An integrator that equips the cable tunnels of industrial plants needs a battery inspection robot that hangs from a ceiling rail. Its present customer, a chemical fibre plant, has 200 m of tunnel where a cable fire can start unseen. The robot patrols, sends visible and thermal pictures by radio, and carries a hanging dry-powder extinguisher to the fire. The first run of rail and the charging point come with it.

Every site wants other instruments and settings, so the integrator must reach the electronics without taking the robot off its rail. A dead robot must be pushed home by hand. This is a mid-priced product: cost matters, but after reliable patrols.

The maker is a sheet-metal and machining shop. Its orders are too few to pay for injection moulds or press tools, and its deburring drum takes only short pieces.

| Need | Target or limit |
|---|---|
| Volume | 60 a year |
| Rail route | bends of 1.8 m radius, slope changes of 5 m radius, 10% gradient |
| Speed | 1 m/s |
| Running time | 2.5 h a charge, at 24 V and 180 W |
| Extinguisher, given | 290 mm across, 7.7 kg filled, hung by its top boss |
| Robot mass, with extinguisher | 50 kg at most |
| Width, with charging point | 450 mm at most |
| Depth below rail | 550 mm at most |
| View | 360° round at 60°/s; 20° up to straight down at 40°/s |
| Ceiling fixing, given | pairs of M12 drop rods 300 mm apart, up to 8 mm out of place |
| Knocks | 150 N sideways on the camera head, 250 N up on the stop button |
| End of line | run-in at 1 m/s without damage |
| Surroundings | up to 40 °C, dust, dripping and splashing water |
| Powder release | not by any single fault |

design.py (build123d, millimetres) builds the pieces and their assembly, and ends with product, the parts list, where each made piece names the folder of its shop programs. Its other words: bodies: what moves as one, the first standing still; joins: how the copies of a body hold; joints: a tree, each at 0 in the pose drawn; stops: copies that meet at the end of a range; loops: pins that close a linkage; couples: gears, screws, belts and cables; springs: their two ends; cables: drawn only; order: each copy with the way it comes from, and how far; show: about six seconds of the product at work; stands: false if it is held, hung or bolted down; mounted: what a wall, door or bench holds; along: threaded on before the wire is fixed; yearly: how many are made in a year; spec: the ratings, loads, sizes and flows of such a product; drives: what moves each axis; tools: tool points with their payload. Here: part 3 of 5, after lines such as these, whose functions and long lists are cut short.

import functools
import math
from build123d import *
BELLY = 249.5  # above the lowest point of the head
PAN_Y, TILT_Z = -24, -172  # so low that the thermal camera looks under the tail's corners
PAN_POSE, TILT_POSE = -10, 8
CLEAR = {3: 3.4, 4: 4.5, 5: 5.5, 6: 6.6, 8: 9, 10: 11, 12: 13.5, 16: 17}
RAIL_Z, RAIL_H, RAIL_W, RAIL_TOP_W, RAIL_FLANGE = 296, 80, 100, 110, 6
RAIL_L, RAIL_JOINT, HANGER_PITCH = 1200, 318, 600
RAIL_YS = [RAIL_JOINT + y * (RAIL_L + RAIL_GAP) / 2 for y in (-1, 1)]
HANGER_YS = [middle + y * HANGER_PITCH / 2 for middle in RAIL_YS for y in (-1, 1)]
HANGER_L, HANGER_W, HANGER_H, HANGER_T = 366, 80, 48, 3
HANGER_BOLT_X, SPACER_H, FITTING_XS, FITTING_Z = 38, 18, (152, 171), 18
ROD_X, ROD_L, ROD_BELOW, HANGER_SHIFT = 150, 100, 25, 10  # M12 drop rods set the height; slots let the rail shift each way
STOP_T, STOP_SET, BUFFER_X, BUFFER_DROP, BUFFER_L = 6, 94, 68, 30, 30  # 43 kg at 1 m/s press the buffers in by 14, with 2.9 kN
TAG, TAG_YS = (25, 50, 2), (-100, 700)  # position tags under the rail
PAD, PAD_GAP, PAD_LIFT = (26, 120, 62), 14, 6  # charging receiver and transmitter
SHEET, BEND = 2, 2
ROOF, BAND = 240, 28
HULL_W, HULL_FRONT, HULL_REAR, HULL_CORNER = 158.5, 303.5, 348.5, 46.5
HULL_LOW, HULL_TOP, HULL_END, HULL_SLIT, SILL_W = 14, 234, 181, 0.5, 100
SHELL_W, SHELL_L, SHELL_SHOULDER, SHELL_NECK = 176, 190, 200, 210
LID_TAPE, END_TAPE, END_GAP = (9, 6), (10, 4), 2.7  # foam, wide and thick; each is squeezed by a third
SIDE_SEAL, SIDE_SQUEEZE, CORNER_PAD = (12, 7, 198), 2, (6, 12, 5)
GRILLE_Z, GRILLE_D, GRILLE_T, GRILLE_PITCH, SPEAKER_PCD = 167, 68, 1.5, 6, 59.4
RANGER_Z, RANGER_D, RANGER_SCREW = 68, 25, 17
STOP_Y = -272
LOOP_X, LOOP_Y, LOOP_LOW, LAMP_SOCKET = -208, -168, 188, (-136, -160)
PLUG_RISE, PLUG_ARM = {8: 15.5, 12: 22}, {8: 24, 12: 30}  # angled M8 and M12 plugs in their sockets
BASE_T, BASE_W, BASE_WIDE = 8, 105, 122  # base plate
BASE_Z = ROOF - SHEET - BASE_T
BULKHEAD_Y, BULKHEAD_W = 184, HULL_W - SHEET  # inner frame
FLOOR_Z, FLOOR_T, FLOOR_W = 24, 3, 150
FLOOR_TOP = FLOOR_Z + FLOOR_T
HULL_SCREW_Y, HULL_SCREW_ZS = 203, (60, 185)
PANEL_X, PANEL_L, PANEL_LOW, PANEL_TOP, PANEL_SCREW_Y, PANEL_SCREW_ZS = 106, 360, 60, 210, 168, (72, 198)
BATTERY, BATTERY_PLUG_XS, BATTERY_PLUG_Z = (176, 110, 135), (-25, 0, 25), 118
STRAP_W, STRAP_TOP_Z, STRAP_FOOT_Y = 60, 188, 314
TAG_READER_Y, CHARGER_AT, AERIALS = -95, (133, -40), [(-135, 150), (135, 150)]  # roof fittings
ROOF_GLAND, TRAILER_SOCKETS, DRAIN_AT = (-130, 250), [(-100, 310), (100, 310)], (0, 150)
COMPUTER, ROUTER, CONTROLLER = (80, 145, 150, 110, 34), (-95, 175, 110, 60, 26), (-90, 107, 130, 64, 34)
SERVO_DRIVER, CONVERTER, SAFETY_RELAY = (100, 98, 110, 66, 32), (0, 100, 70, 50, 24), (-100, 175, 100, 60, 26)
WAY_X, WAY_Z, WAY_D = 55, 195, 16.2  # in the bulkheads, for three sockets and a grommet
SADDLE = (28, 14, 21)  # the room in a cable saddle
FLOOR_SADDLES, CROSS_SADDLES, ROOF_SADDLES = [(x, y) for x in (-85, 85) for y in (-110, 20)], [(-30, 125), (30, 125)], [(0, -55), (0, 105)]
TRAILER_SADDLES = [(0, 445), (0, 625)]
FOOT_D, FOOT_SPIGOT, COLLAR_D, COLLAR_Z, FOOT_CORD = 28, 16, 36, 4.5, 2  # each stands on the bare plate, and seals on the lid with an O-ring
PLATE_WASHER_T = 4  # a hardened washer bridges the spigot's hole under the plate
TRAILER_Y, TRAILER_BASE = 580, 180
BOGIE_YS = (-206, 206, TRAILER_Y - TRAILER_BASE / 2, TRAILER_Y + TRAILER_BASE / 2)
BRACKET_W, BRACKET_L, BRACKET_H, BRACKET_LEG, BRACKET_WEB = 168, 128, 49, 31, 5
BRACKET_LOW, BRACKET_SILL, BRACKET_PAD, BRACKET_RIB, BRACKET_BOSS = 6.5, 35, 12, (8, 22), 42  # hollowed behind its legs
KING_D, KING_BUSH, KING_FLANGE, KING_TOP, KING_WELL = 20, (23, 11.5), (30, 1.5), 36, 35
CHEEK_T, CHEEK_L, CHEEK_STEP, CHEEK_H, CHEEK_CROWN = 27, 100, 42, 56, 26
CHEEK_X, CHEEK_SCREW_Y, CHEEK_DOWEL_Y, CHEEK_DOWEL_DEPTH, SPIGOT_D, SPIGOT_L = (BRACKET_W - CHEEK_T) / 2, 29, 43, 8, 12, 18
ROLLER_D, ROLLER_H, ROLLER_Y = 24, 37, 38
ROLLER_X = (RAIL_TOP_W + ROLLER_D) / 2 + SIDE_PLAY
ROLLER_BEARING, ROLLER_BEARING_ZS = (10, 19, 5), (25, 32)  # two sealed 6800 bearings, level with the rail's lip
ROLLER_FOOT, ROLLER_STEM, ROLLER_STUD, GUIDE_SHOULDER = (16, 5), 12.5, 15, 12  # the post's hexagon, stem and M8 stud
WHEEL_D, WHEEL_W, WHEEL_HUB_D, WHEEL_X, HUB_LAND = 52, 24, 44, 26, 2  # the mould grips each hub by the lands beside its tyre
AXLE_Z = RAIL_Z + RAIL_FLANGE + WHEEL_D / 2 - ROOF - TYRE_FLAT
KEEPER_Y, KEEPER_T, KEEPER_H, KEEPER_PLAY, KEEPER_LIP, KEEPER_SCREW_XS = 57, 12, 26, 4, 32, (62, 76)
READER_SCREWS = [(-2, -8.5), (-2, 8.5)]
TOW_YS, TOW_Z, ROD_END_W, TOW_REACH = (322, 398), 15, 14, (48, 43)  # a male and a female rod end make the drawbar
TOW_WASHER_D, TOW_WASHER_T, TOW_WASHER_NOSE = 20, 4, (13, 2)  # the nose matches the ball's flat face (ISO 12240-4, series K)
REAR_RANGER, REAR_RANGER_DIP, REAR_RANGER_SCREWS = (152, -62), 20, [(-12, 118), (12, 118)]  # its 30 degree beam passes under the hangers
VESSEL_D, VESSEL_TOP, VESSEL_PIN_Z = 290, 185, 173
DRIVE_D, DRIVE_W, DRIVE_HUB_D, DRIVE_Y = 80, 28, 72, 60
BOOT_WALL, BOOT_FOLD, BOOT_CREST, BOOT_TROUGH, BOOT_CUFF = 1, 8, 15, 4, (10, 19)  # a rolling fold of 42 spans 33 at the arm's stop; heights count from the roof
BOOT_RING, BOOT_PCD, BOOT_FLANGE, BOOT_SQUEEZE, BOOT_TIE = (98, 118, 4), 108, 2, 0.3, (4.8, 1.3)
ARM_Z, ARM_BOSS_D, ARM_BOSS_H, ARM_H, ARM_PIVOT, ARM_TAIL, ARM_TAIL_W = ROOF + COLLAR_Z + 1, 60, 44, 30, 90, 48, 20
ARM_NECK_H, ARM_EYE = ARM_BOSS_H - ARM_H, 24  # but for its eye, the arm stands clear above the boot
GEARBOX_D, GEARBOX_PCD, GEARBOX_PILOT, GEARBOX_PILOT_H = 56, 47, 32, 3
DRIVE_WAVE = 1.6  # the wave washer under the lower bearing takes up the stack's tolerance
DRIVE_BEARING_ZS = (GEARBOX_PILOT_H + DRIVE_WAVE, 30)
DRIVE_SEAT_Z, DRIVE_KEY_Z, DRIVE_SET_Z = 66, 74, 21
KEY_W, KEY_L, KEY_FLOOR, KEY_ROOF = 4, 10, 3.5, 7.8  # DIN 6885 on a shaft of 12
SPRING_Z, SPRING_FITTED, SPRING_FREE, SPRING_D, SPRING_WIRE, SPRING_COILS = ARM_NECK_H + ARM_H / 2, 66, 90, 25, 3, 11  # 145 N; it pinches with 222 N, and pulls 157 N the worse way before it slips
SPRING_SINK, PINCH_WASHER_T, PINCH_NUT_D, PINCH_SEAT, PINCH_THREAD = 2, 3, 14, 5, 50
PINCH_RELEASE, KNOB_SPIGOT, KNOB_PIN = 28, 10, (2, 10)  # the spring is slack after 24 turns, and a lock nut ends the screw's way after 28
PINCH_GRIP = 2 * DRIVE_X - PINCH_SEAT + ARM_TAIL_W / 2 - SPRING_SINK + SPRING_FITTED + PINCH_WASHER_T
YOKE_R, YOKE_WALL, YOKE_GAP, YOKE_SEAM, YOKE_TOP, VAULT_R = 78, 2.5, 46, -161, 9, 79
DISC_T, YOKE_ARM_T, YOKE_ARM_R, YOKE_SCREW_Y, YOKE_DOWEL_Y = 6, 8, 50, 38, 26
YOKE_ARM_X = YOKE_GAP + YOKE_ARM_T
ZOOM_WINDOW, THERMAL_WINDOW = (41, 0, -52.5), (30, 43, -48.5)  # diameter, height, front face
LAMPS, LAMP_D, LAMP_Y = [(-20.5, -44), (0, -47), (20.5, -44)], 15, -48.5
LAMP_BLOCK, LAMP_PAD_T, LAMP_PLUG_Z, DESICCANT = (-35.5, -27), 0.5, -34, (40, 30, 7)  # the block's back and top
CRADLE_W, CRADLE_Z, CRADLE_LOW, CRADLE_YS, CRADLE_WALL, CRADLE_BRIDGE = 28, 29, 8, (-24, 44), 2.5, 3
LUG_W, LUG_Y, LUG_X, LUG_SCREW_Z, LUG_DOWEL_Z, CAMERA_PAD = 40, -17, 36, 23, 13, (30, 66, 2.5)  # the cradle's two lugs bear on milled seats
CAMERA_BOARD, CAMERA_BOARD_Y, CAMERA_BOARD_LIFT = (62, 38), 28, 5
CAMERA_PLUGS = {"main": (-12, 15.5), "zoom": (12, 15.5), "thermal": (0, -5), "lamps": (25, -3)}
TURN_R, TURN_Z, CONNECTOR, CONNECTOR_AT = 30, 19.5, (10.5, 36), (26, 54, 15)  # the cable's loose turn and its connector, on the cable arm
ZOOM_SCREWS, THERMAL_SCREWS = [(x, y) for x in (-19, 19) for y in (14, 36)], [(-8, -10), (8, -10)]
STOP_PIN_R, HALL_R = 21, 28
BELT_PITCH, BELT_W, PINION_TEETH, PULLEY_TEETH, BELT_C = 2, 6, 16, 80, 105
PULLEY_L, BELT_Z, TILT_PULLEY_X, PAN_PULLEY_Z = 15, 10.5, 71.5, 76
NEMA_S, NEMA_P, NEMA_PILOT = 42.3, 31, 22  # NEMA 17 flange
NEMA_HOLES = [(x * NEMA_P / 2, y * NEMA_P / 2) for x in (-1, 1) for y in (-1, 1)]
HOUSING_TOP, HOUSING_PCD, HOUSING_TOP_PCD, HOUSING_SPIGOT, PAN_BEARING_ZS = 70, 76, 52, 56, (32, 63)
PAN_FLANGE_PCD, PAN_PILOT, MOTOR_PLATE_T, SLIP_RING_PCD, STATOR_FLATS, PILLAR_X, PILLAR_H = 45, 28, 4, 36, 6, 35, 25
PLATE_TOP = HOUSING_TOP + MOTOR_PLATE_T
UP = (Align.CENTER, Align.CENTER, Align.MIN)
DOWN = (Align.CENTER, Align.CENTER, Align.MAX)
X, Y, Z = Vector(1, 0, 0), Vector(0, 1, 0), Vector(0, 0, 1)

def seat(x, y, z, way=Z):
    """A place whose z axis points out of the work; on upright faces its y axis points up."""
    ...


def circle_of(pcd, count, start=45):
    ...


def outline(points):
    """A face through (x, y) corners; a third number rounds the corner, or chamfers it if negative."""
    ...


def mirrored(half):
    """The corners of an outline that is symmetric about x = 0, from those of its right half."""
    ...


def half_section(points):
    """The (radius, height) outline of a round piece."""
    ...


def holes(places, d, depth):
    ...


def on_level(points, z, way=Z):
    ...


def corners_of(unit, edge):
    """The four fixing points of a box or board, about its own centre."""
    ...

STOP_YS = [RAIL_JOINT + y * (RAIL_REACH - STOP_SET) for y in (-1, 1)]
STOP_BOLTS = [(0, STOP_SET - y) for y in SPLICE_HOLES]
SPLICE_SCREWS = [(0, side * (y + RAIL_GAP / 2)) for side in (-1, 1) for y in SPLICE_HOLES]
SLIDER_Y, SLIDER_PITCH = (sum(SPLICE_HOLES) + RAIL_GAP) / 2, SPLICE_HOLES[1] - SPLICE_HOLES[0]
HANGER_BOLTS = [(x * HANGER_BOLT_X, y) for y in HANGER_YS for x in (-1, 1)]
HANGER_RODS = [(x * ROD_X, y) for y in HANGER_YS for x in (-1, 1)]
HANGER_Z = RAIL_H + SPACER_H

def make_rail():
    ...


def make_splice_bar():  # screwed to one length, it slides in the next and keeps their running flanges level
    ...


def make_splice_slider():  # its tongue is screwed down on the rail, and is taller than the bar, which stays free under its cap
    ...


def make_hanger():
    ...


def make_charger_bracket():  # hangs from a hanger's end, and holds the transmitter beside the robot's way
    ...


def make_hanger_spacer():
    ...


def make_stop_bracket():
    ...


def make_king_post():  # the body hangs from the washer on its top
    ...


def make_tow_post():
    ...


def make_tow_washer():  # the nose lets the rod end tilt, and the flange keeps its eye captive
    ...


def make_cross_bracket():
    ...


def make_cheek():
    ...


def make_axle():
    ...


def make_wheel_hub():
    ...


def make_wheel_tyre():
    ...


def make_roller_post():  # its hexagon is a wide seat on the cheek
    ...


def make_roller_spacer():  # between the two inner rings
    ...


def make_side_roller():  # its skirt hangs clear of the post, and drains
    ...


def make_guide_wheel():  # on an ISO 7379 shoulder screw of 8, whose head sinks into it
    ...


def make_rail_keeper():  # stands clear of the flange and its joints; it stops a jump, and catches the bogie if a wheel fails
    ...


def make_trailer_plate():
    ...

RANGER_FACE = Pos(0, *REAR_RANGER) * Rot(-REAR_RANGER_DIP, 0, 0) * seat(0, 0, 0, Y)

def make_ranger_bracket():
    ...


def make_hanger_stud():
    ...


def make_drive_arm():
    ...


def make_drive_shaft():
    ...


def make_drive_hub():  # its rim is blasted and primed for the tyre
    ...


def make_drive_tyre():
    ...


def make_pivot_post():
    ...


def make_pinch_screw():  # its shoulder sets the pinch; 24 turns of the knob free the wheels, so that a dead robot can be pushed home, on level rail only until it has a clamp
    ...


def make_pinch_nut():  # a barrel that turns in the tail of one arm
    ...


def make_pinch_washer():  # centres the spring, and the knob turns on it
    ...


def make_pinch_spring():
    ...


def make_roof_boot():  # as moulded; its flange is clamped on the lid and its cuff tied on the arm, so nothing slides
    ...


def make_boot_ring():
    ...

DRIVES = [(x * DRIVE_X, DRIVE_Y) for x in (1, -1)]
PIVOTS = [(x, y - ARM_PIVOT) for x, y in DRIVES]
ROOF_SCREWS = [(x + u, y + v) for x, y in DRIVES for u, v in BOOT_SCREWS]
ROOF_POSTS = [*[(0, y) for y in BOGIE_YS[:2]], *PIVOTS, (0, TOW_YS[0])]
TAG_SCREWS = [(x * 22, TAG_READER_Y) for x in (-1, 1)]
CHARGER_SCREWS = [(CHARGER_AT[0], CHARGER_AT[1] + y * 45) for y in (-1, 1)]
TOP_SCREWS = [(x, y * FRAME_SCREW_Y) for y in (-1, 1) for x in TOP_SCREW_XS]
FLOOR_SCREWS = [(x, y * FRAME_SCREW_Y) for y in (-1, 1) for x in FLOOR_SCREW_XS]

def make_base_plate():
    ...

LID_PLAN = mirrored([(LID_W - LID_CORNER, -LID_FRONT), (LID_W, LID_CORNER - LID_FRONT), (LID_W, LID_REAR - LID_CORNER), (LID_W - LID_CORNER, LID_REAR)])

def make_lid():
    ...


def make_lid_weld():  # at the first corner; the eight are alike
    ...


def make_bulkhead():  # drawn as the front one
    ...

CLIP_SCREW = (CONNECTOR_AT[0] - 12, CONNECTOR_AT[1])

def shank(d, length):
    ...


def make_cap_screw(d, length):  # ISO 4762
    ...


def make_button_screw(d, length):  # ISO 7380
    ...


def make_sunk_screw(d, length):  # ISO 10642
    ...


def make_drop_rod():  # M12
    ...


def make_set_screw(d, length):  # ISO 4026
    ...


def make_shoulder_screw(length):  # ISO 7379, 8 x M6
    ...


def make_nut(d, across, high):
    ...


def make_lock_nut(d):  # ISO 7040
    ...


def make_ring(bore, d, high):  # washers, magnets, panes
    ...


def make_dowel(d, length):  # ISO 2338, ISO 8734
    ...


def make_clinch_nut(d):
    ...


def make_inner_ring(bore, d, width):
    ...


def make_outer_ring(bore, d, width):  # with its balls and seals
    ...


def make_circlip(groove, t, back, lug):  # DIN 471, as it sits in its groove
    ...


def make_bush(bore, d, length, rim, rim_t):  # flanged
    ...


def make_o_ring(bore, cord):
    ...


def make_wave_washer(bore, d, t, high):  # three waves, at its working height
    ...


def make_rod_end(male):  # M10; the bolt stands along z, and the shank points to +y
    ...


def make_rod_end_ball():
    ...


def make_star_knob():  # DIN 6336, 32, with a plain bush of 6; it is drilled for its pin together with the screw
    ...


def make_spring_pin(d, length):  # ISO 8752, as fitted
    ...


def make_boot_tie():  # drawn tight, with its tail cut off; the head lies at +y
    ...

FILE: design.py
def make_key():  # DIN 6885 A 4 x 4 x 10
    with BuildPart() as key:
        with BuildSketch():
            SlotOverall(KEY_L, KEY_W)
        extrude(amount=KEY_W)
        chamfer(key.faces().sort_by(Axis.Z)[0].edges() + key.faces().sort_by(Axis.Z)[-1].edges(), 0.2)
    return key.part


@functools.cache
def make_lip_seal(bore, d, high):  # its closed face is z = 0
    lip, rim = bore / 2, d / 2
    with BuildPart() as seal:
        revolve(half_section([(lip + 0.5, 0), (rim, 0), (rim, high, -0.5), (rim - 1.2, high), (rim - 1.2, 1.5), (lip + 1.8, 1.5), (lip + 1.8, high - 1), (lip + 0.8, high - 1), (lip, high - 2.2), (lip + 0.5, high / 2)]), Axis.Z)
    return seal.part


def make_buffer():  # 30 x 30, one M8 stud
    with BuildPart() as buffer:
        revolve(half_section(shank(8, 20) + [(15, 0), (15, BUFFER_L, 2), (0, BUFFER_L)]), Axis.Z)
    return buffer.part


def make_gland(d, high):  # drawn tight on its cable
    with BuildPart() as gland:
        revolve(half_section([(2.1, -8), (d / 2, -8, -0.6), (d / 2, 5), (d / 2 + 2, 5), (d / 2 + 2, high, d / 3), (2.1, high)]), Axis.Z)
        add(make_nut(d, d + 3, 3.5))
    return gland.part


@functools.cache
def make_socket(d, mount):  # M8 or M12, front mount, with its thread in the panel
    with BuildPart() as socket:
        revolve(half_section([(0, -15), (d / 3, -15), (d / 3, -12), (mount / 2, -12), (mount / 2, 0), (0.62 * mount, 0), (0.62 * mount, 3, -0.4), (d / 2, 3), (d / 2, -4), (0, -4)]), Axis.Z)
    return socket.part


@functools.cache
def make_plug(d):  # M8 or M12, angled; z = 0 is the socket's panel, and the cable leaves along -x
    r, grip = d / 2, d / 2 + 2.25
    with BuildPart() as plug:
        revolve(half_section([(0, -3.5), (r, -3.5, -0.4), (r, 3), (r + 1, 3), (r + 1, 7.5), (grip, 7.5), (grip, PLUG_RISE[d] + grip, 3), (0, PLUG_RISE[d] + grip)]), Axis.Z)
        with Locations(seat(0, 0, PLUG_RISE[d], -X)):
            Cylinder(r + 1.5, PLUG_ARM[d], align=UP)
    return plug.part


def make_saddle():  # the cables run through it along y
    wide, long, high = SADDLE
    with BuildPart() as saddle:
        with BuildSketch(Plane.XZ):
            add(outline(mirrored([(wide / 2 + 1.5, 0), (wide / 2 + 1.5, high + 3, 3)])))
            add(outline(mirrored([(wide / 2, 1.5, 1), (wide / 2, high + 1.5, 1.5)])), mode=Mode.SUBTRACT)
        extrude(amount=long / 2, both=True)
    return saddle.part


def make_drain():  # M12; water leaves by the slots at the floor's level, and air passes its baffle
    with BuildPart() as drain:
        revolve(half_section([(3.5, -9), (6, -9, -0.6), (6, 0), (9, 0), (9, 8, 2), (1.5, 8), (1.5, 5), (3.5, 5)]), Axis.Z)
        with Locations((0, 0, -SHEET)):
            Box(12, 2, 3, align=DOWN, mode=Mode.SUBTRACT)
    return drain.part


def make_lid_tape():  # as laid round under the roof; the top edges of shell, nose and tail sink into it
    with BuildPart() as tape:
        with BuildSketch():
            add(offset(outline(LID_PLAN), -SHEET, kind=Kind.INTERSECTION, mode=Mode.PRIVATE))
            add(offset(outline(LID_PLAN), -SHEET - LID_TAPE[0], kind=Kind.INTERSECTION, mode=Mode.PRIVATE), mode=Mode.SUBTRACT)
        extrude(amount=-LID_TAPE[1])
    return tape.part


def make_end_tape():  # under the nose or tail; the shell's sill closes squarely onto it
    with BuildPart() as tape:
        Box(2 * HULL_W, *END_TAPE, align=(Align.CENTER, Align.MAX, Align.MAX))
    return tape.part


def make_side_seal():  # it rides in the shell's rim and slides on the hull's paint, with a lead-in at each end
    thick, wide, long = SIDE_SEAL
    end = [(0, long / 2 - 6), (3, long / 2), (4.5, long / 2), (thick, long / 2 - 4.6)]
    with BuildPart() as seal:
        extrude(Plane.XZ * outline(end + [(x, -z) for x, z in end[::-1]]), amount=wide / 2, both=True)
    return seal.part


def make_corner_pad():  # under the lid's band; the shell's shoulder closes onto it
    with BuildPart() as pad:
        Box(*CORNER_PAD, align=DOWN)
    return pad.part


def make_tag():
    with BuildPart() as tag:
        Box(*TAG, align=DOWN)
        fillet(tag.edges().filter_by(Axis.Z), 3)
    return tag.part


def make_open_grommet(hole, bore, d):  # for 2 mm sheet
    with BuildPart() as grommet:
        revolve(half_section([(bore / 2, -4, 0.4), (d / 2, -4, 0.8), (d / 2, -2, 0.8), (hole / 2, -2), (hole / 2, 0), (d / 2, 0, 0.8), (d / 2, 2, 0.8), (bore / 2, 2, 0.4)]), Axis.Z)
    return grommet.part


def make_pillar():  # M3 x 25, male and female
    with BuildPart() as pillar:
        add(make_nut(1, 5.5, PILLAR_H))
        revolve(half_section(shank(3, 6) + [(1.5, PILLAR_H), (0, PILLAR_H)]), Axis.Z)
        holes([(0, 0, PILLAR_H)], 3, 8)
    return pillar.part


# ================================================================ bought drive parts
def make_gearbox():  # planetary, 12 : 1; its face is z = 0
    with BuildPart() as box:
        r = GEARBOX_D / 2
        revolve(half_section([(6.1, -12), (0, -12), (0, -50), (r, -50, -0.5), (r, -42), (r - 0.5, -42), (r - 0.5, -14), (r, -14), (r, 0, -0.5), (GEARBOX_PILOT / 2 - 0.02, 0), (GEARBOX_PILOT / 2 - 0.02, GEARBOX_PILOT_H, -0.2),
                              (12.5, GEARBOX_PILOT_H), (12.5, 2), (6.1, 2)]), Axis.Z)
        holes(circle_of(GEARBOX_PCD, 4), 4, 10)
    return box.part


def make_gearbox_shaft():
    with BuildPart() as shaft:
        revolve(half_section([(0, -11.8), (6, -11.8), (6, 30, -0.5), (0, 30)]), Axis.Z)
        with Locations((7, 0, 20)):
            Box(4, 12, 20, mode=Mode.SUBTRACT)
    return shaft.part


def make_travel_motor():
    with BuildPart() as motor:
        revolve(half_section([(0, -118), (27, -118, -0.5), (27, -110), (26, -110), (26, -60), (27, -60), (27, -50, -0.5), (0, -50)]), Axis.Z)
    return motor.part


def make_travel_brake():
    with BuildPart() as brake:
        revolve(half_section([(0, -146), (26, -146, -1), (26, -128), (23, -128), (23, -123), (26, -123), (26, -118), (0, -118)]), Axis.Z)
    return brake.part


def make_travel_encoder():  # with the socket for motor, brake and encoder leads
    with BuildPart() as encoder:
        revolve(half_section([(0, -162), (22, -162, 3), (22, -146), (0, -146)]), Axis.Z)
        with Locations(seat(0, 18, -154, Y)):
            Cylinder(6.5, 10, align=UP)
    return encoder.part


def stepper_slice(top, length, side=NEMA_S):
    with BuildPart() as block:
        with Locations((0, 0, top)):
            Box(side, side, length, align=DOWN)
        chamfer(block.edges().filter_by(Axis.Z), 4.5)
    return block.part


def make_stepper_caps(length):
    with BuildPart() as caps:
        add([stepper_slice(0, 8), stepper_slice(9 - length, 9)])
        Cylinder(NEMA_PILOT / 2, 2, align=UP)
        with Locations((NEMA_S / 2, 0, 4.5 - length)):
            Box(10, 14, 6)  # keyed socket
        holes([(0, 0, 2)], 5.2, 9)
        holes(NEMA_HOLES, 3, 4.5)
    return caps.part


def make_stepper_stator(length):
    return stepper_slice(-8, length - 17, NEMA_S - 0.4)


def make_stepper_shaft():
    with BuildPart() as shaft:
        revolve(half_section([(0, -6.8), (2.5, -6.8), (2.5, 24, -0.3), (0, 24)]), Axis.Z)
        with Locations((0, 3, 24)):
            Box(6, 2, 22, align=DOWN, mode=Mode.SUBTRACT)
    return shaft.part


def pitch_radius(teeth):
    return teeth * BELT_PITCH / (2 * math.pi)


@functools.cache
def make_pulley(teeth, bore, hub):  # GT2; the hub's end is z = 0, its set screw points along y
    tip = pitch_radius(teeth) - 0.254
    with BuildPart() as pulley:
        with BuildSketch(Plane.XY.offset(7)):
            groove = [(-0.62, 0), (-0.4, -0.75), (0.4, -0.75), (0.62, 0)]
            Polygon(*[((tip + deep) * math.cos(a := 2 * math.pi * k / teeth + along / tip), (tip + deep) * math.sin(a)) for k in range(teeth) for along, deep in groove], align=None)
        extrude(amount=7)
        Cylinder(hub / 2, 6, align=UP)
        with Locations((0, 0, 6), (0, 0, PULLEY_L - 1)):
            Cylinder(tip + 1.8, 1, align=UP)
        holes([(0, 0, PULLEY_L)], bore, PULLEY_L)
        holes([seat(0, hub / 2, 3, Y)], 3, hub / 2)
    return pulley.part


def make_pan_pulley():
    with BuildPart() as pulley:
        add(make_pulley(PULLEY_TEETH, 30, 42))
        holes(on_level(circle_of(SLIP_RING_PCD, 3, 30), PULLEY_L), 3, 7)
    return pulley.part


def make_belt():  # the large pulley is at the origin, the pinion on +x; teeth in mesh are left off
    large, small = pitch_radius(PULLEY_TEETH), pitch_radius(PINION_TEETH)
    lean = math.asin((large - small) / BELT_C)
    run = Plane((large * math.sin(lean), large * math.cos(lean), 0), x_dir=(math.cos(lean), -math.sin(lean), 0), z_dir=Z)

    def loop(out):
        a, b = run.from_local_coords((0, out, 0)), run.from_local_coords((BELT_C * math.cos(lean), out, 0))
        return Face(Wire([Edge.make_line(a, b), Edge.make_three_point_arc(b, (BELT_C + small + out, 0), (b.X, -b.Y)), Edge.make_line((b.X, -b.Y), (a.X, -a.Y)),
                          Edge.make_three_point_arc((a.X, -a.Y), (-large - out, 0), a)]))

    teeth = [run * outline([(s - 0.7, 0), (s - 0.3, -0.95), (s + 0.3, -0.95), (s + 0.7, 0)]) for s in range(9, 98, BELT_PITCH)]
    with BuildPart() as belt:
        with BuildSketch():
            add(loop(0.38))
            add(loop(-0.25), mode=Mode.SUBTRACT)
            add(teeth + [tooth.mirror(Plane.XZ) for tooth in teeth])
        extrude(amount=BELT_W / 2, both=True)
    return belt.part


def make_slip_ring_body():  # turns with the pan shaft
    with BuildPart() as body:
        revolve(half_section([(0, -32), (11, -32, 1), (11, 0), (22, 0), (22, 2.5), (4.1, 2.5), (4.1, -20), (0, -20)]), Axis.Z)
        holes(on_level(circle_of(SLIP_RING_PCD, 3, 30), 2.5), CLEAR[3], 2.5)
    return body.part


def make_slip_ring_stator():
    with BuildPart() as stator:
        revolve(half_section([(0, -19.9), (4, -19.9), (4, 14, -0.4), (0, 14)]), Axis.Z)
        with Locations([(x * (STATOR_FLATS / 2 + 2), 0, 14) for x in (-1, 1)]):
            Box(4, 10, 8, align=DOWN, mode=Mode.SUBTRACT)
    return stator.part


def make_hall_switch():  # it senses at -y; the screw is at the origin, and the keyed socket at +y
    with BuildPart() as switch:
        extrude(outline([(-4, -9, 1), (4, -9, 1), (4, 5, 1), (-4, 5, 1)]), amount=4)
        holes([(0, 0, 4)], 3.2, 4)
    return switch.part


def make_encoder_reader():  # stands on a cheek; its tongue hangs beside the wheel's magnet ring
    with BuildPart() as reader:
        extrude(Plane.XZ * outline([(6, 0), (6, 6, 1), (-18, 6, 1), (-18, -6), (-14, -6), (-14, 0)]), amount=12, both=True)
        holes(on_level(READER_SCREWS, 6), CLEAR[3], 6)
    return reader.part


# ================================================================ bought cameras, fittings and equipment
def make_zoom_camera():
    with BuildPart() as camera:
        extrude(Plane.XZ.offset(30) * outline([(-25, -27, 4), (25, -27, 4), (25, 24, 2), (-25, 24, 2)]), amount=80, dir=Y)
        with Locations(seat(0, -30, 0, -Y)):
            Cylinder(18, 17, align=UP)
        holes([seat(0, -47, 0, -Y)], 30, 2)
        with Locations(on_level(ZOOM_SCREWS, 24)):
            Cylinder(3.5, CRADLE_Z - CRADLE_BRIDGE - 24, align=UP)
        holes(on_level(ZOOM_SCREWS, CRADLE_Z - CRADLE_BRIDGE), 3, 8)
        with Locations((CAMERA_PLUGS["zoom"][0], 51, 0)):
            Box(12, 8, 5)  # keyed socket with its plug
    return camera.part


def make_thermal_camera():
    with BuildPart() as camera:
        with Locations((0, -9, THERMAL_WINDOW[1])):
            Box(28, 26, 28)
        with Locations((0, 5, THERMAL_WINDOW[1] + 9)):
            Box(9, 6, 5)  # keyed socket with its plug
        with Locations(seat(0, -22, THERMAL_WINDOW[1], -Y)):
            Cylinder(12, 21, align=UP)
        holes(on_level(THERMAL_SCREWS, CRADLE_Z, -Z), 3, 6)
    return camera.part


def make_lamp_lens():
    with BuildPart() as lens:
        revolve(half_section([(0, -9), (2.6, -9), (2.6, -10), (3, -10), (6.3, -2), (LAMP_D / 2, -2), (LAMP_D / 2, 0, 0.6), (3, 0), (2.5, -1.5), (0, -1)]), Axis.Z)
    return lens.part


def make_camera_pad():  # as cut; the zoom camera squeezes it by a fifth
    with BuildPart() as pad:
        Box(*CAMERA_PAD, align=DOWN)
    return pad.part


def make_desiccant():
    with BuildPart() as pack:
        Box(*DESICCANT, align=DOWN)
        fillet(pack.edges().filter_by(Axis.Z), 4)
    return pack.part


def make_connector():  # plug and socket, mated; their axis is y
    with BuildPart() as pair:
        r, half = CONNECTOR[0] / 2, CONNECTOR[1] / 2
        revolve(outline([(0, -half), (3, -half), (r, 6 - half), (r, 7), (r - 0.5, 7), (r - 0.5, 8), (r, 8), (r, half - 6), (3, half), (0, half)]), Axis.Y)
    return pair.part


def make_connector_clip():  # the connector's axis is y; the screw stands at -x
    r, low, reach = CONNECTOR[0] / 2, YOKE_ARM_T - CONNECTOR_AT[2], CLIP_SCREW[0] - CONNECTOR_AT[0]
    with BuildPart() as clip:
        with BuildSketch(Plane.XZ):
            Circle(r + 1.2)
            add(outline([(reach - 5, low), (3, low), (3, low + 2), (reach - 5, low + 2)]))
            Circle(r, mode=Mode.SUBTRACT)
            Rectangle(1.7 * r, 2 * r, align=(Align.CENTER, Align.MIN), mode=Mode.SUBTRACT)
        extrude(amount=5, both=True)
        holes([(reach, 0, low + 2)], CLEAR[3], 2)
    return clip.part


def make_speaker():  # 52 x 52 x 33; its flange's front is z = 0
    with BuildPart() as speaker:
        with BuildSketch():
            RectangleRounded(52, 52, 5, rotation=45)
        extrude(amount=-1.5)
        revolve(half_section([(0, -33), (20, -33, 1), (20, -19), (13, -19), (24, -4), (24, 0), (0, 0)]), Axis.Z)
        revolve(half_section([(0, -8), (7, -11), (22, -1), (22, 0), (0, 0)]), Axis.Z, mode=Mode.SUBTRACT)
        holes(circle_of(SPEAKER_PCD, 4, 0), CLEAR[3], 1.5)
    return speaker.part


def make_ranger():  # its flange bears on the inside of the wall at z = 0
    with BuildPart() as ranger:
        with BuildSketch():
            SlotOverall(2 * RANGER_SCREW + 10, 28, rotation=90)
        extrude(amount=-6)
        revolve(half_section([(0, -24), (11, -24, 1), (11, -3), (RANGER_D / 2, -3), (RANGER_D / 2, 4.5, 1), (9.5, 4.5), (9, 4), (0, 4)]), Axis.Z)
        holes([(0, y * RANGER_SCREW) for y in (-1, 1)], 3, 6)
    return ranger.part


def make_stop_body():
    with BuildPart() as body:
        revolve(half_section([(0, -9.5), (8, -9.5), (8, 0), (10, 0), (10, 13, 1.2), (6.7, 13), (6.7, 3), (0, 3)]), Axis.Z)
    return body.part


def make_stop_head():
    with BuildPart() as head:
        revolve(half_section([(0, 8), (6.6, 8), (6.6, 18), (15, 18, 1.5), (15, 31, 7), (0, 31)]), Axis.Z)
    return head.part


def make_stop_contacts():
    with BuildPart() as contacts:
        with Locations((0, 0, -9.5)):
            Box(18, 18, 18.5, align=DOWN)
        with Locations((0, 0, -28)):
            with GridLocations(8.8, 13, 2, 2):
                Box(2.8, 0.5, 6, align=DOWN)
    return contacts.part


def make_toggle():
    with BuildPart() as toggle:
        revolve(half_section([(0, -2), (3, -2), (3, 6), (1.3, 6), (1.8, 16, 1.2), (0, 16)]), Axis.Z)
        with Locations((0, 0, -SHEET)):
            Box(13, 8, 10, align=DOWN)
            Box(10, 0.8, 15, align=DOWN)
    return toggle.part


def make_reset_button():  # 16 mm, flush
    with BuildPart() as button:
        revolve(half_section([(0, -26), (7, -26), (7, -15), (8, -15), (8, 0), (9, 0), (9, 2, -0.8), (6.1, 2), (6.1, 1), (6, 1), (6, 2.3), (0, 2.3)]), Axis.Z)
        with Locations((0, 0, -26)):
            Box(11, 5, 7, align=DOWN)  # its plug
    return button.part


def make_belly_lamp():
    with BuildPart() as lamp:
        revolve(half_section([(0, -14), (12, -14, -0.8), (12, 0), (19, 0), (19, 2), (16, 4.5), (13, 4.5), (13, 3.5), (14, 3.5), (14, 2), (0, 2)]), Axis.Z)
    return lamp.part


def make_belly_lens():
    with BuildPart() as lens:
        revolve(half_section([(0, 2), (14, 2), (14, 3.5), (13, 3.5), (13, 4.3), (7, 5.5, 20), (0, 5.5)]), Axis.Z)
    return lens.part


def make_probe():
    with BuildPart() as probe:
        revolve(half_section([(0, -14), (10, -14, -0.8), (10, 0), (13, 0), (13, 14), (16, 16), (16, 38, 14), (0, 38)]), Axis.Z)
    return probe.part


def make_aerial():
    with BuildPart() as aerial:
        revolve(half_section(shank(8, 10) + [(8, 0), (8, 8), (6, 10), (6, 35), (4, 115, 3), (0, 115)]), Axis.Z)
    return aerial.part

def make_tag_reader():
    with BuildPart() as reader:
        Box(60, 44, 36, align=UP)
        fillet(reader.edges().filter_by(Axis.Z), 6)
        holes(on_level([(x, 0) for x, y in TAG_SCREWS], 0, -Z), 4, 10)
    return reader.part


def make_charger():
    with BuildPart() as pad:
        Box(*PAD, align=UP)
        fillet(pad.edges().filter_by(Axis.X).group_by(Axis.Z)[-1], 12)
        holes(on_level([(0, y - CHARGER_AT[1]) for x, y in CHARGER_SCREWS], 0, -Z), 4, 10)
    return pad.part


TRANSMITTER_SCREWS = [seat(PAD[0] / 2, y * 45, PAD[2] / 2, X) for y in (-1, 1)]


def make_transmitter():  # the site's supply ends at the socket on its top
    with BuildPart() as pad:
        Box(*PAD, align=UP)
        fillet(pad.edges().filter_by(Axis.X), 12)
        Cylinder(8, PAD[2] + 12, align=UP)
        holes(TRANSMITTER_SCREWS, 4, 10)
    return pad.part


def make_battery():
    with BuildPart() as battery:
        Box(*BATTERY, align=(Align.CENTER, Align.MIN, Align.MIN))
        chamfer(battery.edges(), 3.5)
        with Locations([seat(x, 0, BATTERY_PLUG_Z, -Y) for x in BATTERY_PLUG_XS]):
            Box(18, 10, 16, align=UP)  # keyed sockets with their plugs: charge, data, load
    return battery.part


# Keyed sockets stand on each unit's outer face, where a hand reaches them, and their angled plugs lead the cables downward
# For each: where along the panel, and where up
PLUGS = {COMPUTER: [(25 + 20 * k, 105) for k in range(6)], ROUTER: [(-115 + 20 * k, 185) for k in range(3)], CONTROLLER: [(-35 - 10 * k, 95 + 25 * (k % 2)) for k in range(12)],
         SERVO_DRIVER: [(60 + 20 * k, 90) for k in range(5)], CONVERTER: [(-10, 90), (10, 90)], SAFETY_RELAY: [(-85, 175), (-65, 175)]}
UNIT_PLUG, UNIT_PLUG_RISE = (11, 20, 14), 9


def make_unit(unit, fins=0):  # a boxed unit with four M4 threads in its back, drawn with its plugs
    u, v, width, height, depth = unit
    with BuildPart() as box:
        Box(width, height, depth, align=UP)
        fillet(box.edges().filter_by(Axis.Z), 3)
        if fins:
            with Locations((0, PLUGS[unit][0][1] - v + 12, depth)):
                with GridLocations((width - 10) / fins, 0, fins, 1):
                    Box((width - 10) / fins - 3, height, 7, align=(Align.CENTER, Align.MIN, Align.MAX), mode=Mode.SUBTRACT)
        with Locations([(x - u, y - v, depth) for x, y in PLUGS[unit]]):
            Box(*UNIT_PLUG, align=UP)
        holes(on_level(corners_of(unit, 10), 0, -Z), 4, 8)
    return box.part


def make_vessel():  # heights count from its boss
    r = VESSEL_D / 2
    with BuildPart() as vessel:
        revolve(half_section([(0, -275), (21, -275, 2), (21, -252), (80, -245, 150), (r - 5, -218), (r - 3, -218), (r - 3, -232), (r + 2, -232, 1.5), (r + 2, -226), (r, -226), (r, -52, 50), (60, -28, 120), (18, -28), (18, 0, -1),
                              (10, 0), (10, -25), (0, -25)]), Axis.Z)
        with Locations((0, -75, -36)):
            Cylinder(8, 16, align=UP)  # socket of the electric initiator
        holes([seat(18, 0, VESSEL_PIN_Z - VESSEL_TOP, X)], 8.2, 36)
        for x in (-1, 1):
            holes([seat(x * 18, 0, VESSEL_PIN_Z - VESSEL_TOP, X * x)], 16, 2)
    return vessel.part


def make_nozzle():  # a hexagon with the gauge, and two arms that carry the deflector
    with BuildPart() as nozzle:
        with BuildSketch(Plane.XY.offset(-275)):
            RegularPolygon(19, 6, major_radius=False)
        extrude(amount=-22)
        with BuildSketch(Plane.XZ):
            add(outline(mirrored([(20, -296), (20, -322, 9)])))
            add(outline(mirrored([(16, -296), (16, -318, 5)])), mode=Mode.SUBTRACT)
        extrude(amount=3, both=True)
        revolve(half_section([(0, -324), (16, -324), (16, -322.5), (3, -321), (2.5, -297), (0, -297)]), Axis.Z)
        with Locations(seat(0, -10, -288, -Y)):
            Cylinder(4, 14, align=UP)
        with Locations(seat(0, -24, -288, -Y)):
            Cylinder(12.5, 8, align=UP)  # pressure gauge
        holes([seat(0, -32, -288, -Y)], 21, 1.5)
    return nozzle.part


# ================================================================ places
BODY = Pos(0, 0, BELLY)
TOP = BODY * Pos(0, 0, ROOF)
RAIL = BODY * Pos(0, 0, RAIL_Z)
HEAD = BODY * Pos(0, PAN_Y, 0)
PAN = HEAD * Rot(0, 0, PAN_POSE)
CHEEKS = PAN * Pos(0, 0, TILT_Z)
TILT = CHEEKS * Rot(TILT_POSE, 0, 0)
HALF_TURN = Rot(0, 0, 180)
ENDS = (BODY, BODY * HALF_TURN)
STOPS = (RAIL * Pos(0, STOP_YS[0], 0) * HALF_TURN, RAIL * Pos(0, STOP_YS[1], 0))
JOINT = RAIL * Pos(0, RAIL_JOINT, 0)
DOCK = RAIL * Pos(0, HANGER_YS[2], HANGER_Z)
TRANSMITTER = TOP * Pos(CHARGER_AT[0] + PAD[0] + PAD_GAP, HANGER_YS[2] + HANGER_W / 2 + HANGER_T - PAD[1] / 2, PAD_LIFT)
BOGIES = [TOP * Pos(0, y, 0) for y in BOGIE_YS]
TOWS = [TOP * Pos(0, y, 0) for y in TOW_YS]
SIDES = [(x, y) for y in BOGIE_YS for x in (1, -1)]
HALVES = [TOP * Pos(0, y, 0) * Rot(0, 0, 90 - 90 * x) for x, y in SIDES]
WHEELS = [half * seat(WHEEL_X, 0, AXLE_Z, X) for half in HALVES]
ROLLERS = [half * Pos(ROLLER_X, y * ROLLER_Y, BRACKET_H + CHEEK_STEP) for half in HALVES for y in (-1, 1)]
KEEPERS = [half * Pos(0, x * KEEPER_Y, BRACKET_H) for half, (x, y) in zip(HALVES, SIDES)]
GUIDES = [half * Pos(ROLLER_X, 0, BRACKET_H) for half in HALVES]
READER = HALVES[3] * Pos(CHEEK_X, 0, BRACKET_H + CHEEK_H)
ARMS = [BODY * Pos(x, y, ARM_Z) for x, y in DRIVES]
BOOTS = [TOP * Pos(x, y) for x, y in DRIVES]
PINCH_NUT = ARMS[0] * Pos(0, ARM_TAIL, ARM_NECK_H)
PINCH = PINCH_NUT * seat(-PINCH_SEAT, 0, ARM_H / 2, -X)
SPRING = ARMS[1] * seat(SPRING_SINK - ARM_TAIL_W / 2, ARM_TAIL, SPRING_Z, -X)
VESSEL = BODY * Pos(0, TRAILER_Y, VESSEL_TOP)
RIGHT, LEFT = (BODY * seat(x * PANEL_X, 0, 0, X * x) for x in (1, -1))
GRILLE = BODY * seat(0, -HULL_FRONT, GRILLE_Z, -Y)
TRAILER = TOP * Pos(0, TRAILER_Y, 0)
RANGERS = [BODY * seat(0, SHEET - HULL_FRONT, RANGER_Z, -Y), TRAILER * RANGER_FACE * Pos(0, 0, -SHEET)]
STOP_BUTTON = BODY * seat(0, STOP_Y, HULL_LOW, -Z)
GLAND_AT = TOP * Pos(*ROOF_GLAND)
LID_SOCKETS = [TOP * Pos(*LAMP_SOCKET), *[TOP * Pos(x, y) * Rot(0, 0, -90) for x, y in TRAILER_SOCKETS]]
WAYS = [end * seat(x * WAY_X, -BULKHEAD_Y - SHEET, WAY_Z, -Y) * Rot(0, 0, 90 + 90 * x) for end in ENDS for x in (-1, 1)]
CLEATS = [panel * turn for panel in (RIGHT, LEFT) for turn in (Pos(), Pos(0, PANEL_LOW + PANEL_TOP) * HALF_TURN)]
SADDLES = [*[BODY * Pos(x, y, FLOOR_TOP) for x, y in FLOOR_SADDLES], *[BODY * Pos(x, y, FLOOR_TOP) * Rot(0, 0, 90) for x, y in CROSS_SADDLES],
           *[BODY * seat(x, y, BASE_Z, -Z) for x, y in ROOF_SADDLES + TRAILER_SADDLES]]
FLANKS = [end * Pos(x * HULL_W, -HULL_END, HULL_LOW - END_TAPE[1] + SIDE_SEAL[2] / 2) * Rot(0, 90 - 90 * x, 0) for end in ENDS for x in (1, -1)]
SHELL_GLAND = BODY * seat(-SHELL_W, LOOP_Y, LOOP_LOW, -X)
PAN_MOTOR = HEAD * Pos(0, -BELT_C, HOUSING_TOP)
TILT_MOTOR = PAN * seat(YOKE_GAP, 0, TILT_Z + BELT_C, X)
PINIONS = [HEAD * Pos(0, -BELT_C, PAN_PULLEY_Z), PAN * seat(TILT_PULLEY_X, 0, TILT_Z + BELT_C, -X)]
PAN_PULLEY, TILT_PULLEY = PAN * Pos(0, 0, PAN_PULLEY_Z) * HALF_TURN, TILT * seat(TILT_PULLEY_X, 0, 0, -X)
SLIP_RING_Z = PAN_PULLEY_Z + PULLEY_L
YOKE_ARMS = [CHEEKS * seat(x * YOKE_GAP, 0, 0, X * x) for x in (1, -1)]
TRUNNIONS = [TILT * seat(0, 0, 0, X * x) for x in (1, -1)]
COLLAR = TRUNNIONS[1] * Pos(0, 0, YOKE_ARM_X + 0.5)
HALLS = [HEAD * Pos(0, HALL_R + 4, PLATE_TOP), YOKE_ARMS[1] * Pos(-HALL_R, 0, YOKE_ARM_T) * Rot(0, 0, 90)]
CAMERA_BOARD_AT = TILT * Pos(0, CAMERA_BOARD_Y, CRADLE_Z + CAMERA_BOARD_LIFT)
FLIP = Rot(180, 0, 0)


def copies(piece, places):
    return [place * piece for place in places]


def within(frames, places):
    return [frame * (place if isinstance(place, Location) else Pos(*place)) for frame in frames for place in places]


if __name__ == "__main__":
    assembly = Compound(children=[
        *copies(make_rail(), [RAIL * Pos(0, y, 0) for y in RAIL_YS]),  # Rail
        JOINT * Pos(0, 0, RAIL_FLANGE) * make_splice_bar(),  # Splice bar-1
        JOINT * Pos(0, SLIDER_Y, RAIL_FLANGE) * make_splice_slider(),  # Splice slider-1
        *copies(make_sunk_screw(6, 20), within([JOINT], on_level(SPLICE_SCREWS, 0.1, -Z))),  # Splice screw
        *copies(make_tag(), [RAIL * Pos(0, y, 0) for y in TAG_YS]),  # Rail tag
        *copies(make_hanger_spacer(), [RAIL * Pos(0, y, RAIL_H) for y in HANGER_YS]),  # Hanger spacer
        *copies(make_hanger(), [RAIL * Pos(0, y, HANGER_Z) for y in HANGER_YS]),  # Hanger
        *copies(make_ring(8.4, 16, 1.6), within([RAIL], on_level(HANGER_BOLTS, HANGER_Z + HANGER_T))),  # Hanger washer
        *copies(make_cap_screw(8, 40), within([RAIL], on_level(HANGER_BOLTS, HANGER_Z + HANGER_T + 1.6))),  # Hanger bolt
        *copies(make_lock_nut(8), within([RAIL], on_level(HANGER_BOLTS, RAIL_H - RAIL_FLANGE, -Z))),  # Hanger nut
        *copies(make_drop_rod(), within([RAIL], on_level(HANGER_RODS, HANGER_Z + ROD_L - ROD_BELOW))),  # Drop rod
        *copies(make_ring(13, 24, 2.5), within([RAIL], on_level(HANGER_RODS, HANGER_Z + HANGER_T) + on_level(HANGER_RODS, HANGER_Z, -Z))),  # Rod washer
        *copies(make_nut(12, 18, 10.8), within([RAIL], on_level(HANGER_RODS, HANGER_Z + HANGER_T + 2.5) + on_level(HANGER_RODS, HANGER_Z - 2.5, -Z))),  # Rod nut
        DOCK * make_charger_bracket(),  # Charger bracket-1
        *copies(make_button_screw(5, 16), within([DOCK], [seat(x, HANGER_W / 2 + HANGER_T, FITTING_Z, Y) for x in FITTING_XS])),  # Charger bolt
        *copies(make_lock_nut(5), within([DOCK], [seat(x, HANGER_W / 2 - HANGER_T, FITTING_Z, -Y) for x in FITTING_XS])),  # Charger nut
        TRANSMITTER * make_transmitter(),  # Charging transmitter-1
        *copies(make_button_screw(4, 10), within([TRANSMITTER * Pos(HANGER_T, 0, 0)], TRANSMITTER_SCREWS)),  # Transmitter screw
        *copies(make_stop_bracket(), STOPS),  # Stop bracket
        *copies(make_buffer(), within(STOPS, [seat(x * BUFFER_X, 0, -BUFFER_DROP, -Y) for x in (-1, 1)])),  # Buffer
        *copies(make_lock_nut(8), within(STOPS, [seat(x * BUFFER_X, STOP_T, -BUFFER_DROP, Y) for x in (-1, 1)])),  # Buffer nut
        *copies(make_cap_screw(6, 25), within(STOPS, on_level(STOP_BOLTS, -STOP_T, -Z))),  # Stop bolt
        *copies(make_lock_nut(6), within(STOPS, on_level(STOP_BOLTS, RAIL_FLANGE))),  # Stop nut

        *copies(make_king_post(), BOGIES),  # King post
        *copies(make_o_ring(FOOT_D, FOOT_CORD), within([TOP], on_level(ROOF_POSTS, 0.375 * FOOT_CORD))),  # Post seal
        *copies(make_cross_bracket(), BOGIES),  # Cross bracket
        *copies(make_bush(KING_D, *KING_BUSH, *KING_FLANGE), within(BOGIES, [(0, 0, KING_TOP - KING_FLANGE[1]), seat(0, 0, BRACKET_LOW, -Z)])),  # King bush
        *copies(make_ring(10.5, 30, 2.5), within(BOGIES, [(0, 0, KING_TOP)])),  # King washer
        *copies(make_cap_screw(10, 70), within(BOGIES, [(0, 0, KING_TOP + 2.5)])),  # Bogie bolt
        *copies(make_ring(10.5, 28, PLATE_WASHER_T), within(BOGIES + TOWS, [seat(0, 0, BASE_Z - ROOF, -Z)])),  # Plate washer
        *copies(make_lock_nut(10), within(BOGIES, [seat(0, 0, BASE_Z - ROOF - PLATE_WASHER_T, -Z)])),  # Bogie nut
        *copies(make_cheek(), within(HALVES, [(CHEEK_X, 0, BRACKET_H)])),  # Cheek
        *copies(make_dowel(5, 16), within(HALVES, [(CHEEK_X, y * CHEEK_DOWEL_Y, BRACKET_H - 10) for y in (-1, 1)])),  # Cheek dowel
        *copies(make_cap_screw(6, 25), within(HALVES, [seat(CHEEK_X, y * CHEEK_SCREW_Y, BRACKET_SILL, -Z) for y in (-1, 1)])),  # Cheek screw
        *copies(make_axle(), WHEELS),  # Axle
        *copies(make_button_screw(6, 20), within(HALVES, [seat(BRACKET_W / 2, 0, AXLE_Z, X)])),  # Axle screw
        *copies(make_wheel_hub(), WHEELS),  # Wheel hub
        *copies(make_wheel_tyre(), WHEELS),  # Wheel tyre
        *copies(make_inner_ring(10, 26, 8), within(WHEELS, [(0, 0, 0), (0, 0, WHEEL_W - 8)])),  # Wheel bearing inner
        *copies(make_outer_ring(10, 26, 8), within(WHEELS, [(0, 0, 0), (0, 0, WHEEL_W - 8)])),  # Wheel bearing outer
        *copies(make_circlip(9.6, 1, 1.8, 3.3), within(WHEELS, [(0, 0, -1.05)])),  # Wheel circlip
        *copies(make_side_roller(), ROLLERS),  # Side roller
        *copies(make_roller_post(), ROLLERS),  # Roller post
        *copies(make_inner_ring(*ROLLER_BEARING), within(ROLLERS, [(0, 0, z) for z in ROLLER_BEARING_ZS])),  # Roller bearing inner
        *copies(make_outer_ring(*ROLLER_BEARING), within(ROLLERS, [(0, 0, z) for z in ROLLER_BEARING_ZS])),  # Roller bearing outer
        *copies(make_roller_spacer(), within(ROLLERS, [(0, 0, ROLLER_BEARING_ZS[0] + ROLLER_BEARING[2])])),  # Roller spacer
        *copies(make_circlip(9.6, 1, 1.8, 3.3), within(ROLLERS, [(0, 0, ROLLER_H + 0.05)])),  # Roller circlip
        *copies(make_guide_wheel(), GUIDES),  # Guide wheel
        *copies(make_shoulder_screw(GUIDE_SHOULDER), GUIDES),  # Guide screw
        *copies(make_rail_keeper(), KEEPERS),  # Rail keeper
        *copies(make_cap_screw(4, 35), within(KEEPERS, [(x, 0, KEEPER_H) for x in KEEPER_SCREW_XS])),  # Keeper screw
        WHEELS[3] * Pos(0, 0, WHEEL_W) * make_ring(30, 42, 2),  # Encoder ring-1
        READER * make_encoder_reader(),  # Encoder reader-1
        *copies(make_cap_screw(3, 12), within([READER], on_level(READER_SCREWS, 6))),  # Reader screw

        TRAILER * Pos(0, 0, -SHEET) * make_trailer_plate(),  # Trailer plate-1
        TRAILER * make_ranger_bracket(),  # Ranger bracket-1
        *copies(make_button_screw(4, 8), within([TRAILER], on_level(REAR_RANGER_SCREWS, -BASE_T - 2 * SHEET, -Z))),  # Bracket screw
        *copies(make_tow_post(), TOWS),  # Tow post
        TOWS[0] * Pos(0, 0, TOW_Z) * make_rod_end(True),  # Drawbar-1
        TOWS[1] * Pos(0, 0, TOW_Z) * HALF_TURN * make_rod_end(False),  # Drawbar end-1
        TOWS[1] * seat(0, -TOW_REACH[1], TOW_Z, -Y) * make_nut(10, 16, 5),  # Drawbar nut-1
        TOWS[0] * Pos(0, 0, TOW_Z) * make_rod_end_ball(),  # Drawbar ball-1
        TOWS[1] * Pos(0, 0, TOW_Z) * make_rod_end_ball(),  # Drawbar end ball-1
        *copies(make_tow_washer(), within(TOWS, [(0, 0, TOW_Z + ROD_END_W / 2)])),  # Tow washer
        *copies(make_cap_screw(10, 55), within(TOWS, [(0, 0, TOW_Z + ROD_END_W / 2 + TOW_WASHER_T)])),  # Tow screw
        *copies(make_lock_nut(10), within(TOWS, [seat(0, 0, BASE_Z - ROOF - PLATE_WASHER_T, -Z)])),  # Tow nut
        VESSEL * make_hanger_stud(),  # Hanger stud-1
        TRAILER * Pos(0, 0, -SHEET) * make_lock_nut(16),  # Stud nut-1
        VESSEL * make_vessel(),  # Extinguisher vessel-1
        VESSEL * make_nozzle(),  # Extinguisher nozzle-1
        VESSEL * seat(16, 0, VESSEL_PIN_Z - VESSEL_TOP, X) * make_cap_screw(8, 45),  # Locking pin-1
        VESSEL * seat(-16, 0, VESSEL_PIN_Z - VESSEL_TOP, -X) * make_lock_nut(8),  # Locking nut-1

        *copies(make_drive_arm(), ARMS),  # Drive arm
        *copies(make_bush(16, 18, 12, 24, 1), within(ARMS, [(0, -ARM_PIVOT, ARM_H), seat(0, -ARM_PIVOT, 0, -Z)])),  # Pivot bush
        *copies(make_pivot_post(), within([TOP], PIVOTS)),  # Pivot post
        *copies(make_ring(8.4, 23, PLATE_WASHER_T), within([BODY], on_level(PIVOTS, BASE_Z, -Z))),  # Post washer
        *copies(make_cap_screw(8, 16), within([BODY], on_level(PIVOTS, BASE_Z - PLATE_WASHER_T, -Z))),  # Post screw
        *copies(make_circlip(15.2, 1, 2.2, 3.7), within(ARMS, [(0, -ARM_PIVOT, ARM_H + 1.25)])),  # Pivot circlip
        *copies(make_drive_shaft(), ARMS),  # Drive shaft
        *copies(make_inner_ring(20, 32, 7), within(ARMS, [(0, 0, z) for z in DRIVE_BEARING_ZS])),  # Drive bearing inner
        *copies(make_outer_ring(20, 32, 7), within(ARMS, [(0, 0, z) for z in DRIVE_BEARING_ZS])),  # Drive bearing outer
        *copies(make_wave_washer(26.4, 31.6, 0.4, DRIVE_WAVE), within(ARMS, [(0, 0, GEARBOX_PILOT_H)])),  # Drive wave washer
        *copies(make_lip_seal(20, 28, 6), within(ARMS, [seat(0, 0, ARM_BOSS_H, -Z)])),  # Drive seal
        *copies(make_set_screw(8, 10), within(ARMS, [seat(ARM_BOSS_D / 2 - 0.5, 0, DRIVE_SET_Z, X)])),  # Drive plug
        *copies(make_gearbox(), ARMS),  # Travel gearbox
        *copies(make_gearbox_shaft(), ARMS),  # Travel gearbox shaft
        *copies(make_travel_motor(), ARMS),  # Travel motor
        *copies(make_travel_brake(), ARMS),  # Travel brake
        *copies(make_travel_encoder(), ARMS),  # Travel encoder
        *copies(make_cap_screw(4, 40), within(ARMS, on_level(circle_of(GEARBOX_PCD, 4), ARM_BOSS_H - 12))),  # Gearbox screw
        *copies(make_set_screw(5, 6), within(ARMS, [seat(11, 0, DRIVE_SET_Z, X)])),  # Drive set screw
        *copies(make_key(), within(ARMS, [seat(KEY_FLOOR, 0, DRIVE_KEY_Z, X) * Rot(0, 0, 90)])),  # Drive key
        *copies(make_drive_hub(), within(ARMS, [(0, 0, DRIVE_SEAT_Z)])),  # Drive hub
        *copies(make_drive_tyre(), within(ARMS, [(0, 0, DRIVE_SEAT_Z)])),  # Drive tyre
        *copies(make_ring(5.3, 20, 4), within(ARMS, [(0, 0, DRIVE_SEAT_Z + DRIVE_W)])),  # Hub washer
        *copies(make_cap_screw(5, 12), within(ARMS, [(0, 0, DRIVE_SEAT_Z + DRIVE_W + 4)])),  # Hub screw
        *copies(make_roof_boot(), BOOTS),  # Roof boot
        *copies(make_boot_ring(), within(BOOTS, [(0, 0, BOOT_FLANGE - BOOT_SQUEEZE)])),  # Boot ring
        *copies(make_ring(3.2, 7, 0.5), within([TOP], on_level(ROOF_SCREWS, BOOT_FLANGE - BOOT_SQUEEZE + BOOT_RING[2]))),  # Boot washer
        *copies(make_button_screw(3, 16), within([TOP], on_level(ROOF_SCREWS, BOOT_FLANGE - BOOT_SQUEEZE + BOOT_RING[2] + 0.5))),  # Boot screw
        *copies(make_boot_tie(), within(BOOTS, [(0, 0, sum(BOOT_CUFF) / 2 - 0.5)])),  # Boot tie
        SPRING * make_pinch_spring(),  # Pinch spring-1
        SPRING * Pos(0, 0, SPRING_FITTED) * make_pinch_washer(),  # Pinch washer-1
        PINCH * make_pinch_screw(),  # Pinch screw-1
        PINCH_NUT * make_pinch_nut(),  # Pinch nut-1
        PINCH * Pos(0, 0, PINCH_GRIP) * make_star_knob(),  # Release knob-1
        PINCH * seat(0, 0, PINCH_GRIP + KNOB_SPIGOT / 2, X) * make_spring_pin(*KNOB_PIN),  # Knob pin-1
        PINCH * seat(0, 0, -PINCH_SEAT - PINCH_NUT_D / 2 - PINCH_RELEASE, -Z) * make_lock_nut(6),  # Pinch stop nut-1

        TOP * Pos(0, 0, -SHEET) * make_base_plate(),  # Base plate-1
        TOP * make_lid(),  # Lid-1
        *copies(make_lid_weld(), [TOP * Pos(*corner) * Rot(0, 0, 45 * k) * Pos(-Vector(LID_PLAN[0])) for k, corner in enumerate(LID_PLAN)]),  # Lid weld
        TOP * Pos(0, 0, -SHEET) * make_lid_tape(),  # Lid seal-1
        LID_SOCKETS[0] * make_socket(8, 10),  # Lamp socket-1
        LID_SOCKETS[0] * seat(0, 0, -SHEET, -Z) * make_nut(10, 12, 2.5),  # Lamp socket nut-1
        LID_SOCKETS[0] * make_plug(8),  # Lamp plug-1
        *copies(make_socket(8, 10), LID_SOCKETS[1:]),  # Trailer socket
        *copies(make_nut(10, 12, 2.5), within(LID_SOCKETS[1:], [seat(0, 0, -SHEET, -Z)])),  # Trailer socket nut
        *copies(make_plug(8), LID_SOCKETS[1:]),  # Trailer plug
        TOP * Pos(0, TAG_READER_Y, 0) * make_tag_reader(),  # Tag reader-1
        *copies(make_cap_screw(4, 16), within([BODY], on_level(TAG_SCREWS, BASE_Z, -Z))),  # Tag reader screw
        TOP * Pos(*CHARGER_AT) * make_charger(),  # Charging receiver-1
        *copies(make_button_screw(4, 10), within([TOP], on_level(CHARGER_SCREWS, -SHEET, -Z))),  # Receiver screw
        *copies(make_aerial(), within([TOP], AERIALS)),  # Aerial
        *copies(make_nut(8, 13, 4), within([TOP], on_level(AERIALS, -SHEET, -Z))),  # Aerial nut
        GLAND_AT * make_gland(12, 19),  # Gland-1
        GLAND_AT * seat(0, 0, -SHEET, -Z) * make_nut(12, 15, 3),  # Gland nut-1
        *copies(make_bulkhead(), ENDS),  # Bulkhead
        *copies(make_cap_screw(5, 8), within([BODY], on_level(TOP_SCREWS, BASE_Z - SHEET, -Z))),  # Bulkhead screw
        *copies(make_clinch_nut(5), within([BODY], on_level(FLOOR_SCREWS, FLOOR_TOP + SHEET) + [seat(0, BULKHEAD_Y, STRAP_TOP_Z, -Y), seat(0, STRAP_FOOT_Y, FLOOR_Z, -Z)])),  # Frame nut
        *copies(make_clinch_nut(4), within(ENDS, [seat(x * (BULKHEAD_W - SHEET), -HULL_SCREW_Y, z, X * -x) for x in (-1, 1) for z in HULL_SCREW_ZS])),  # Hull nut
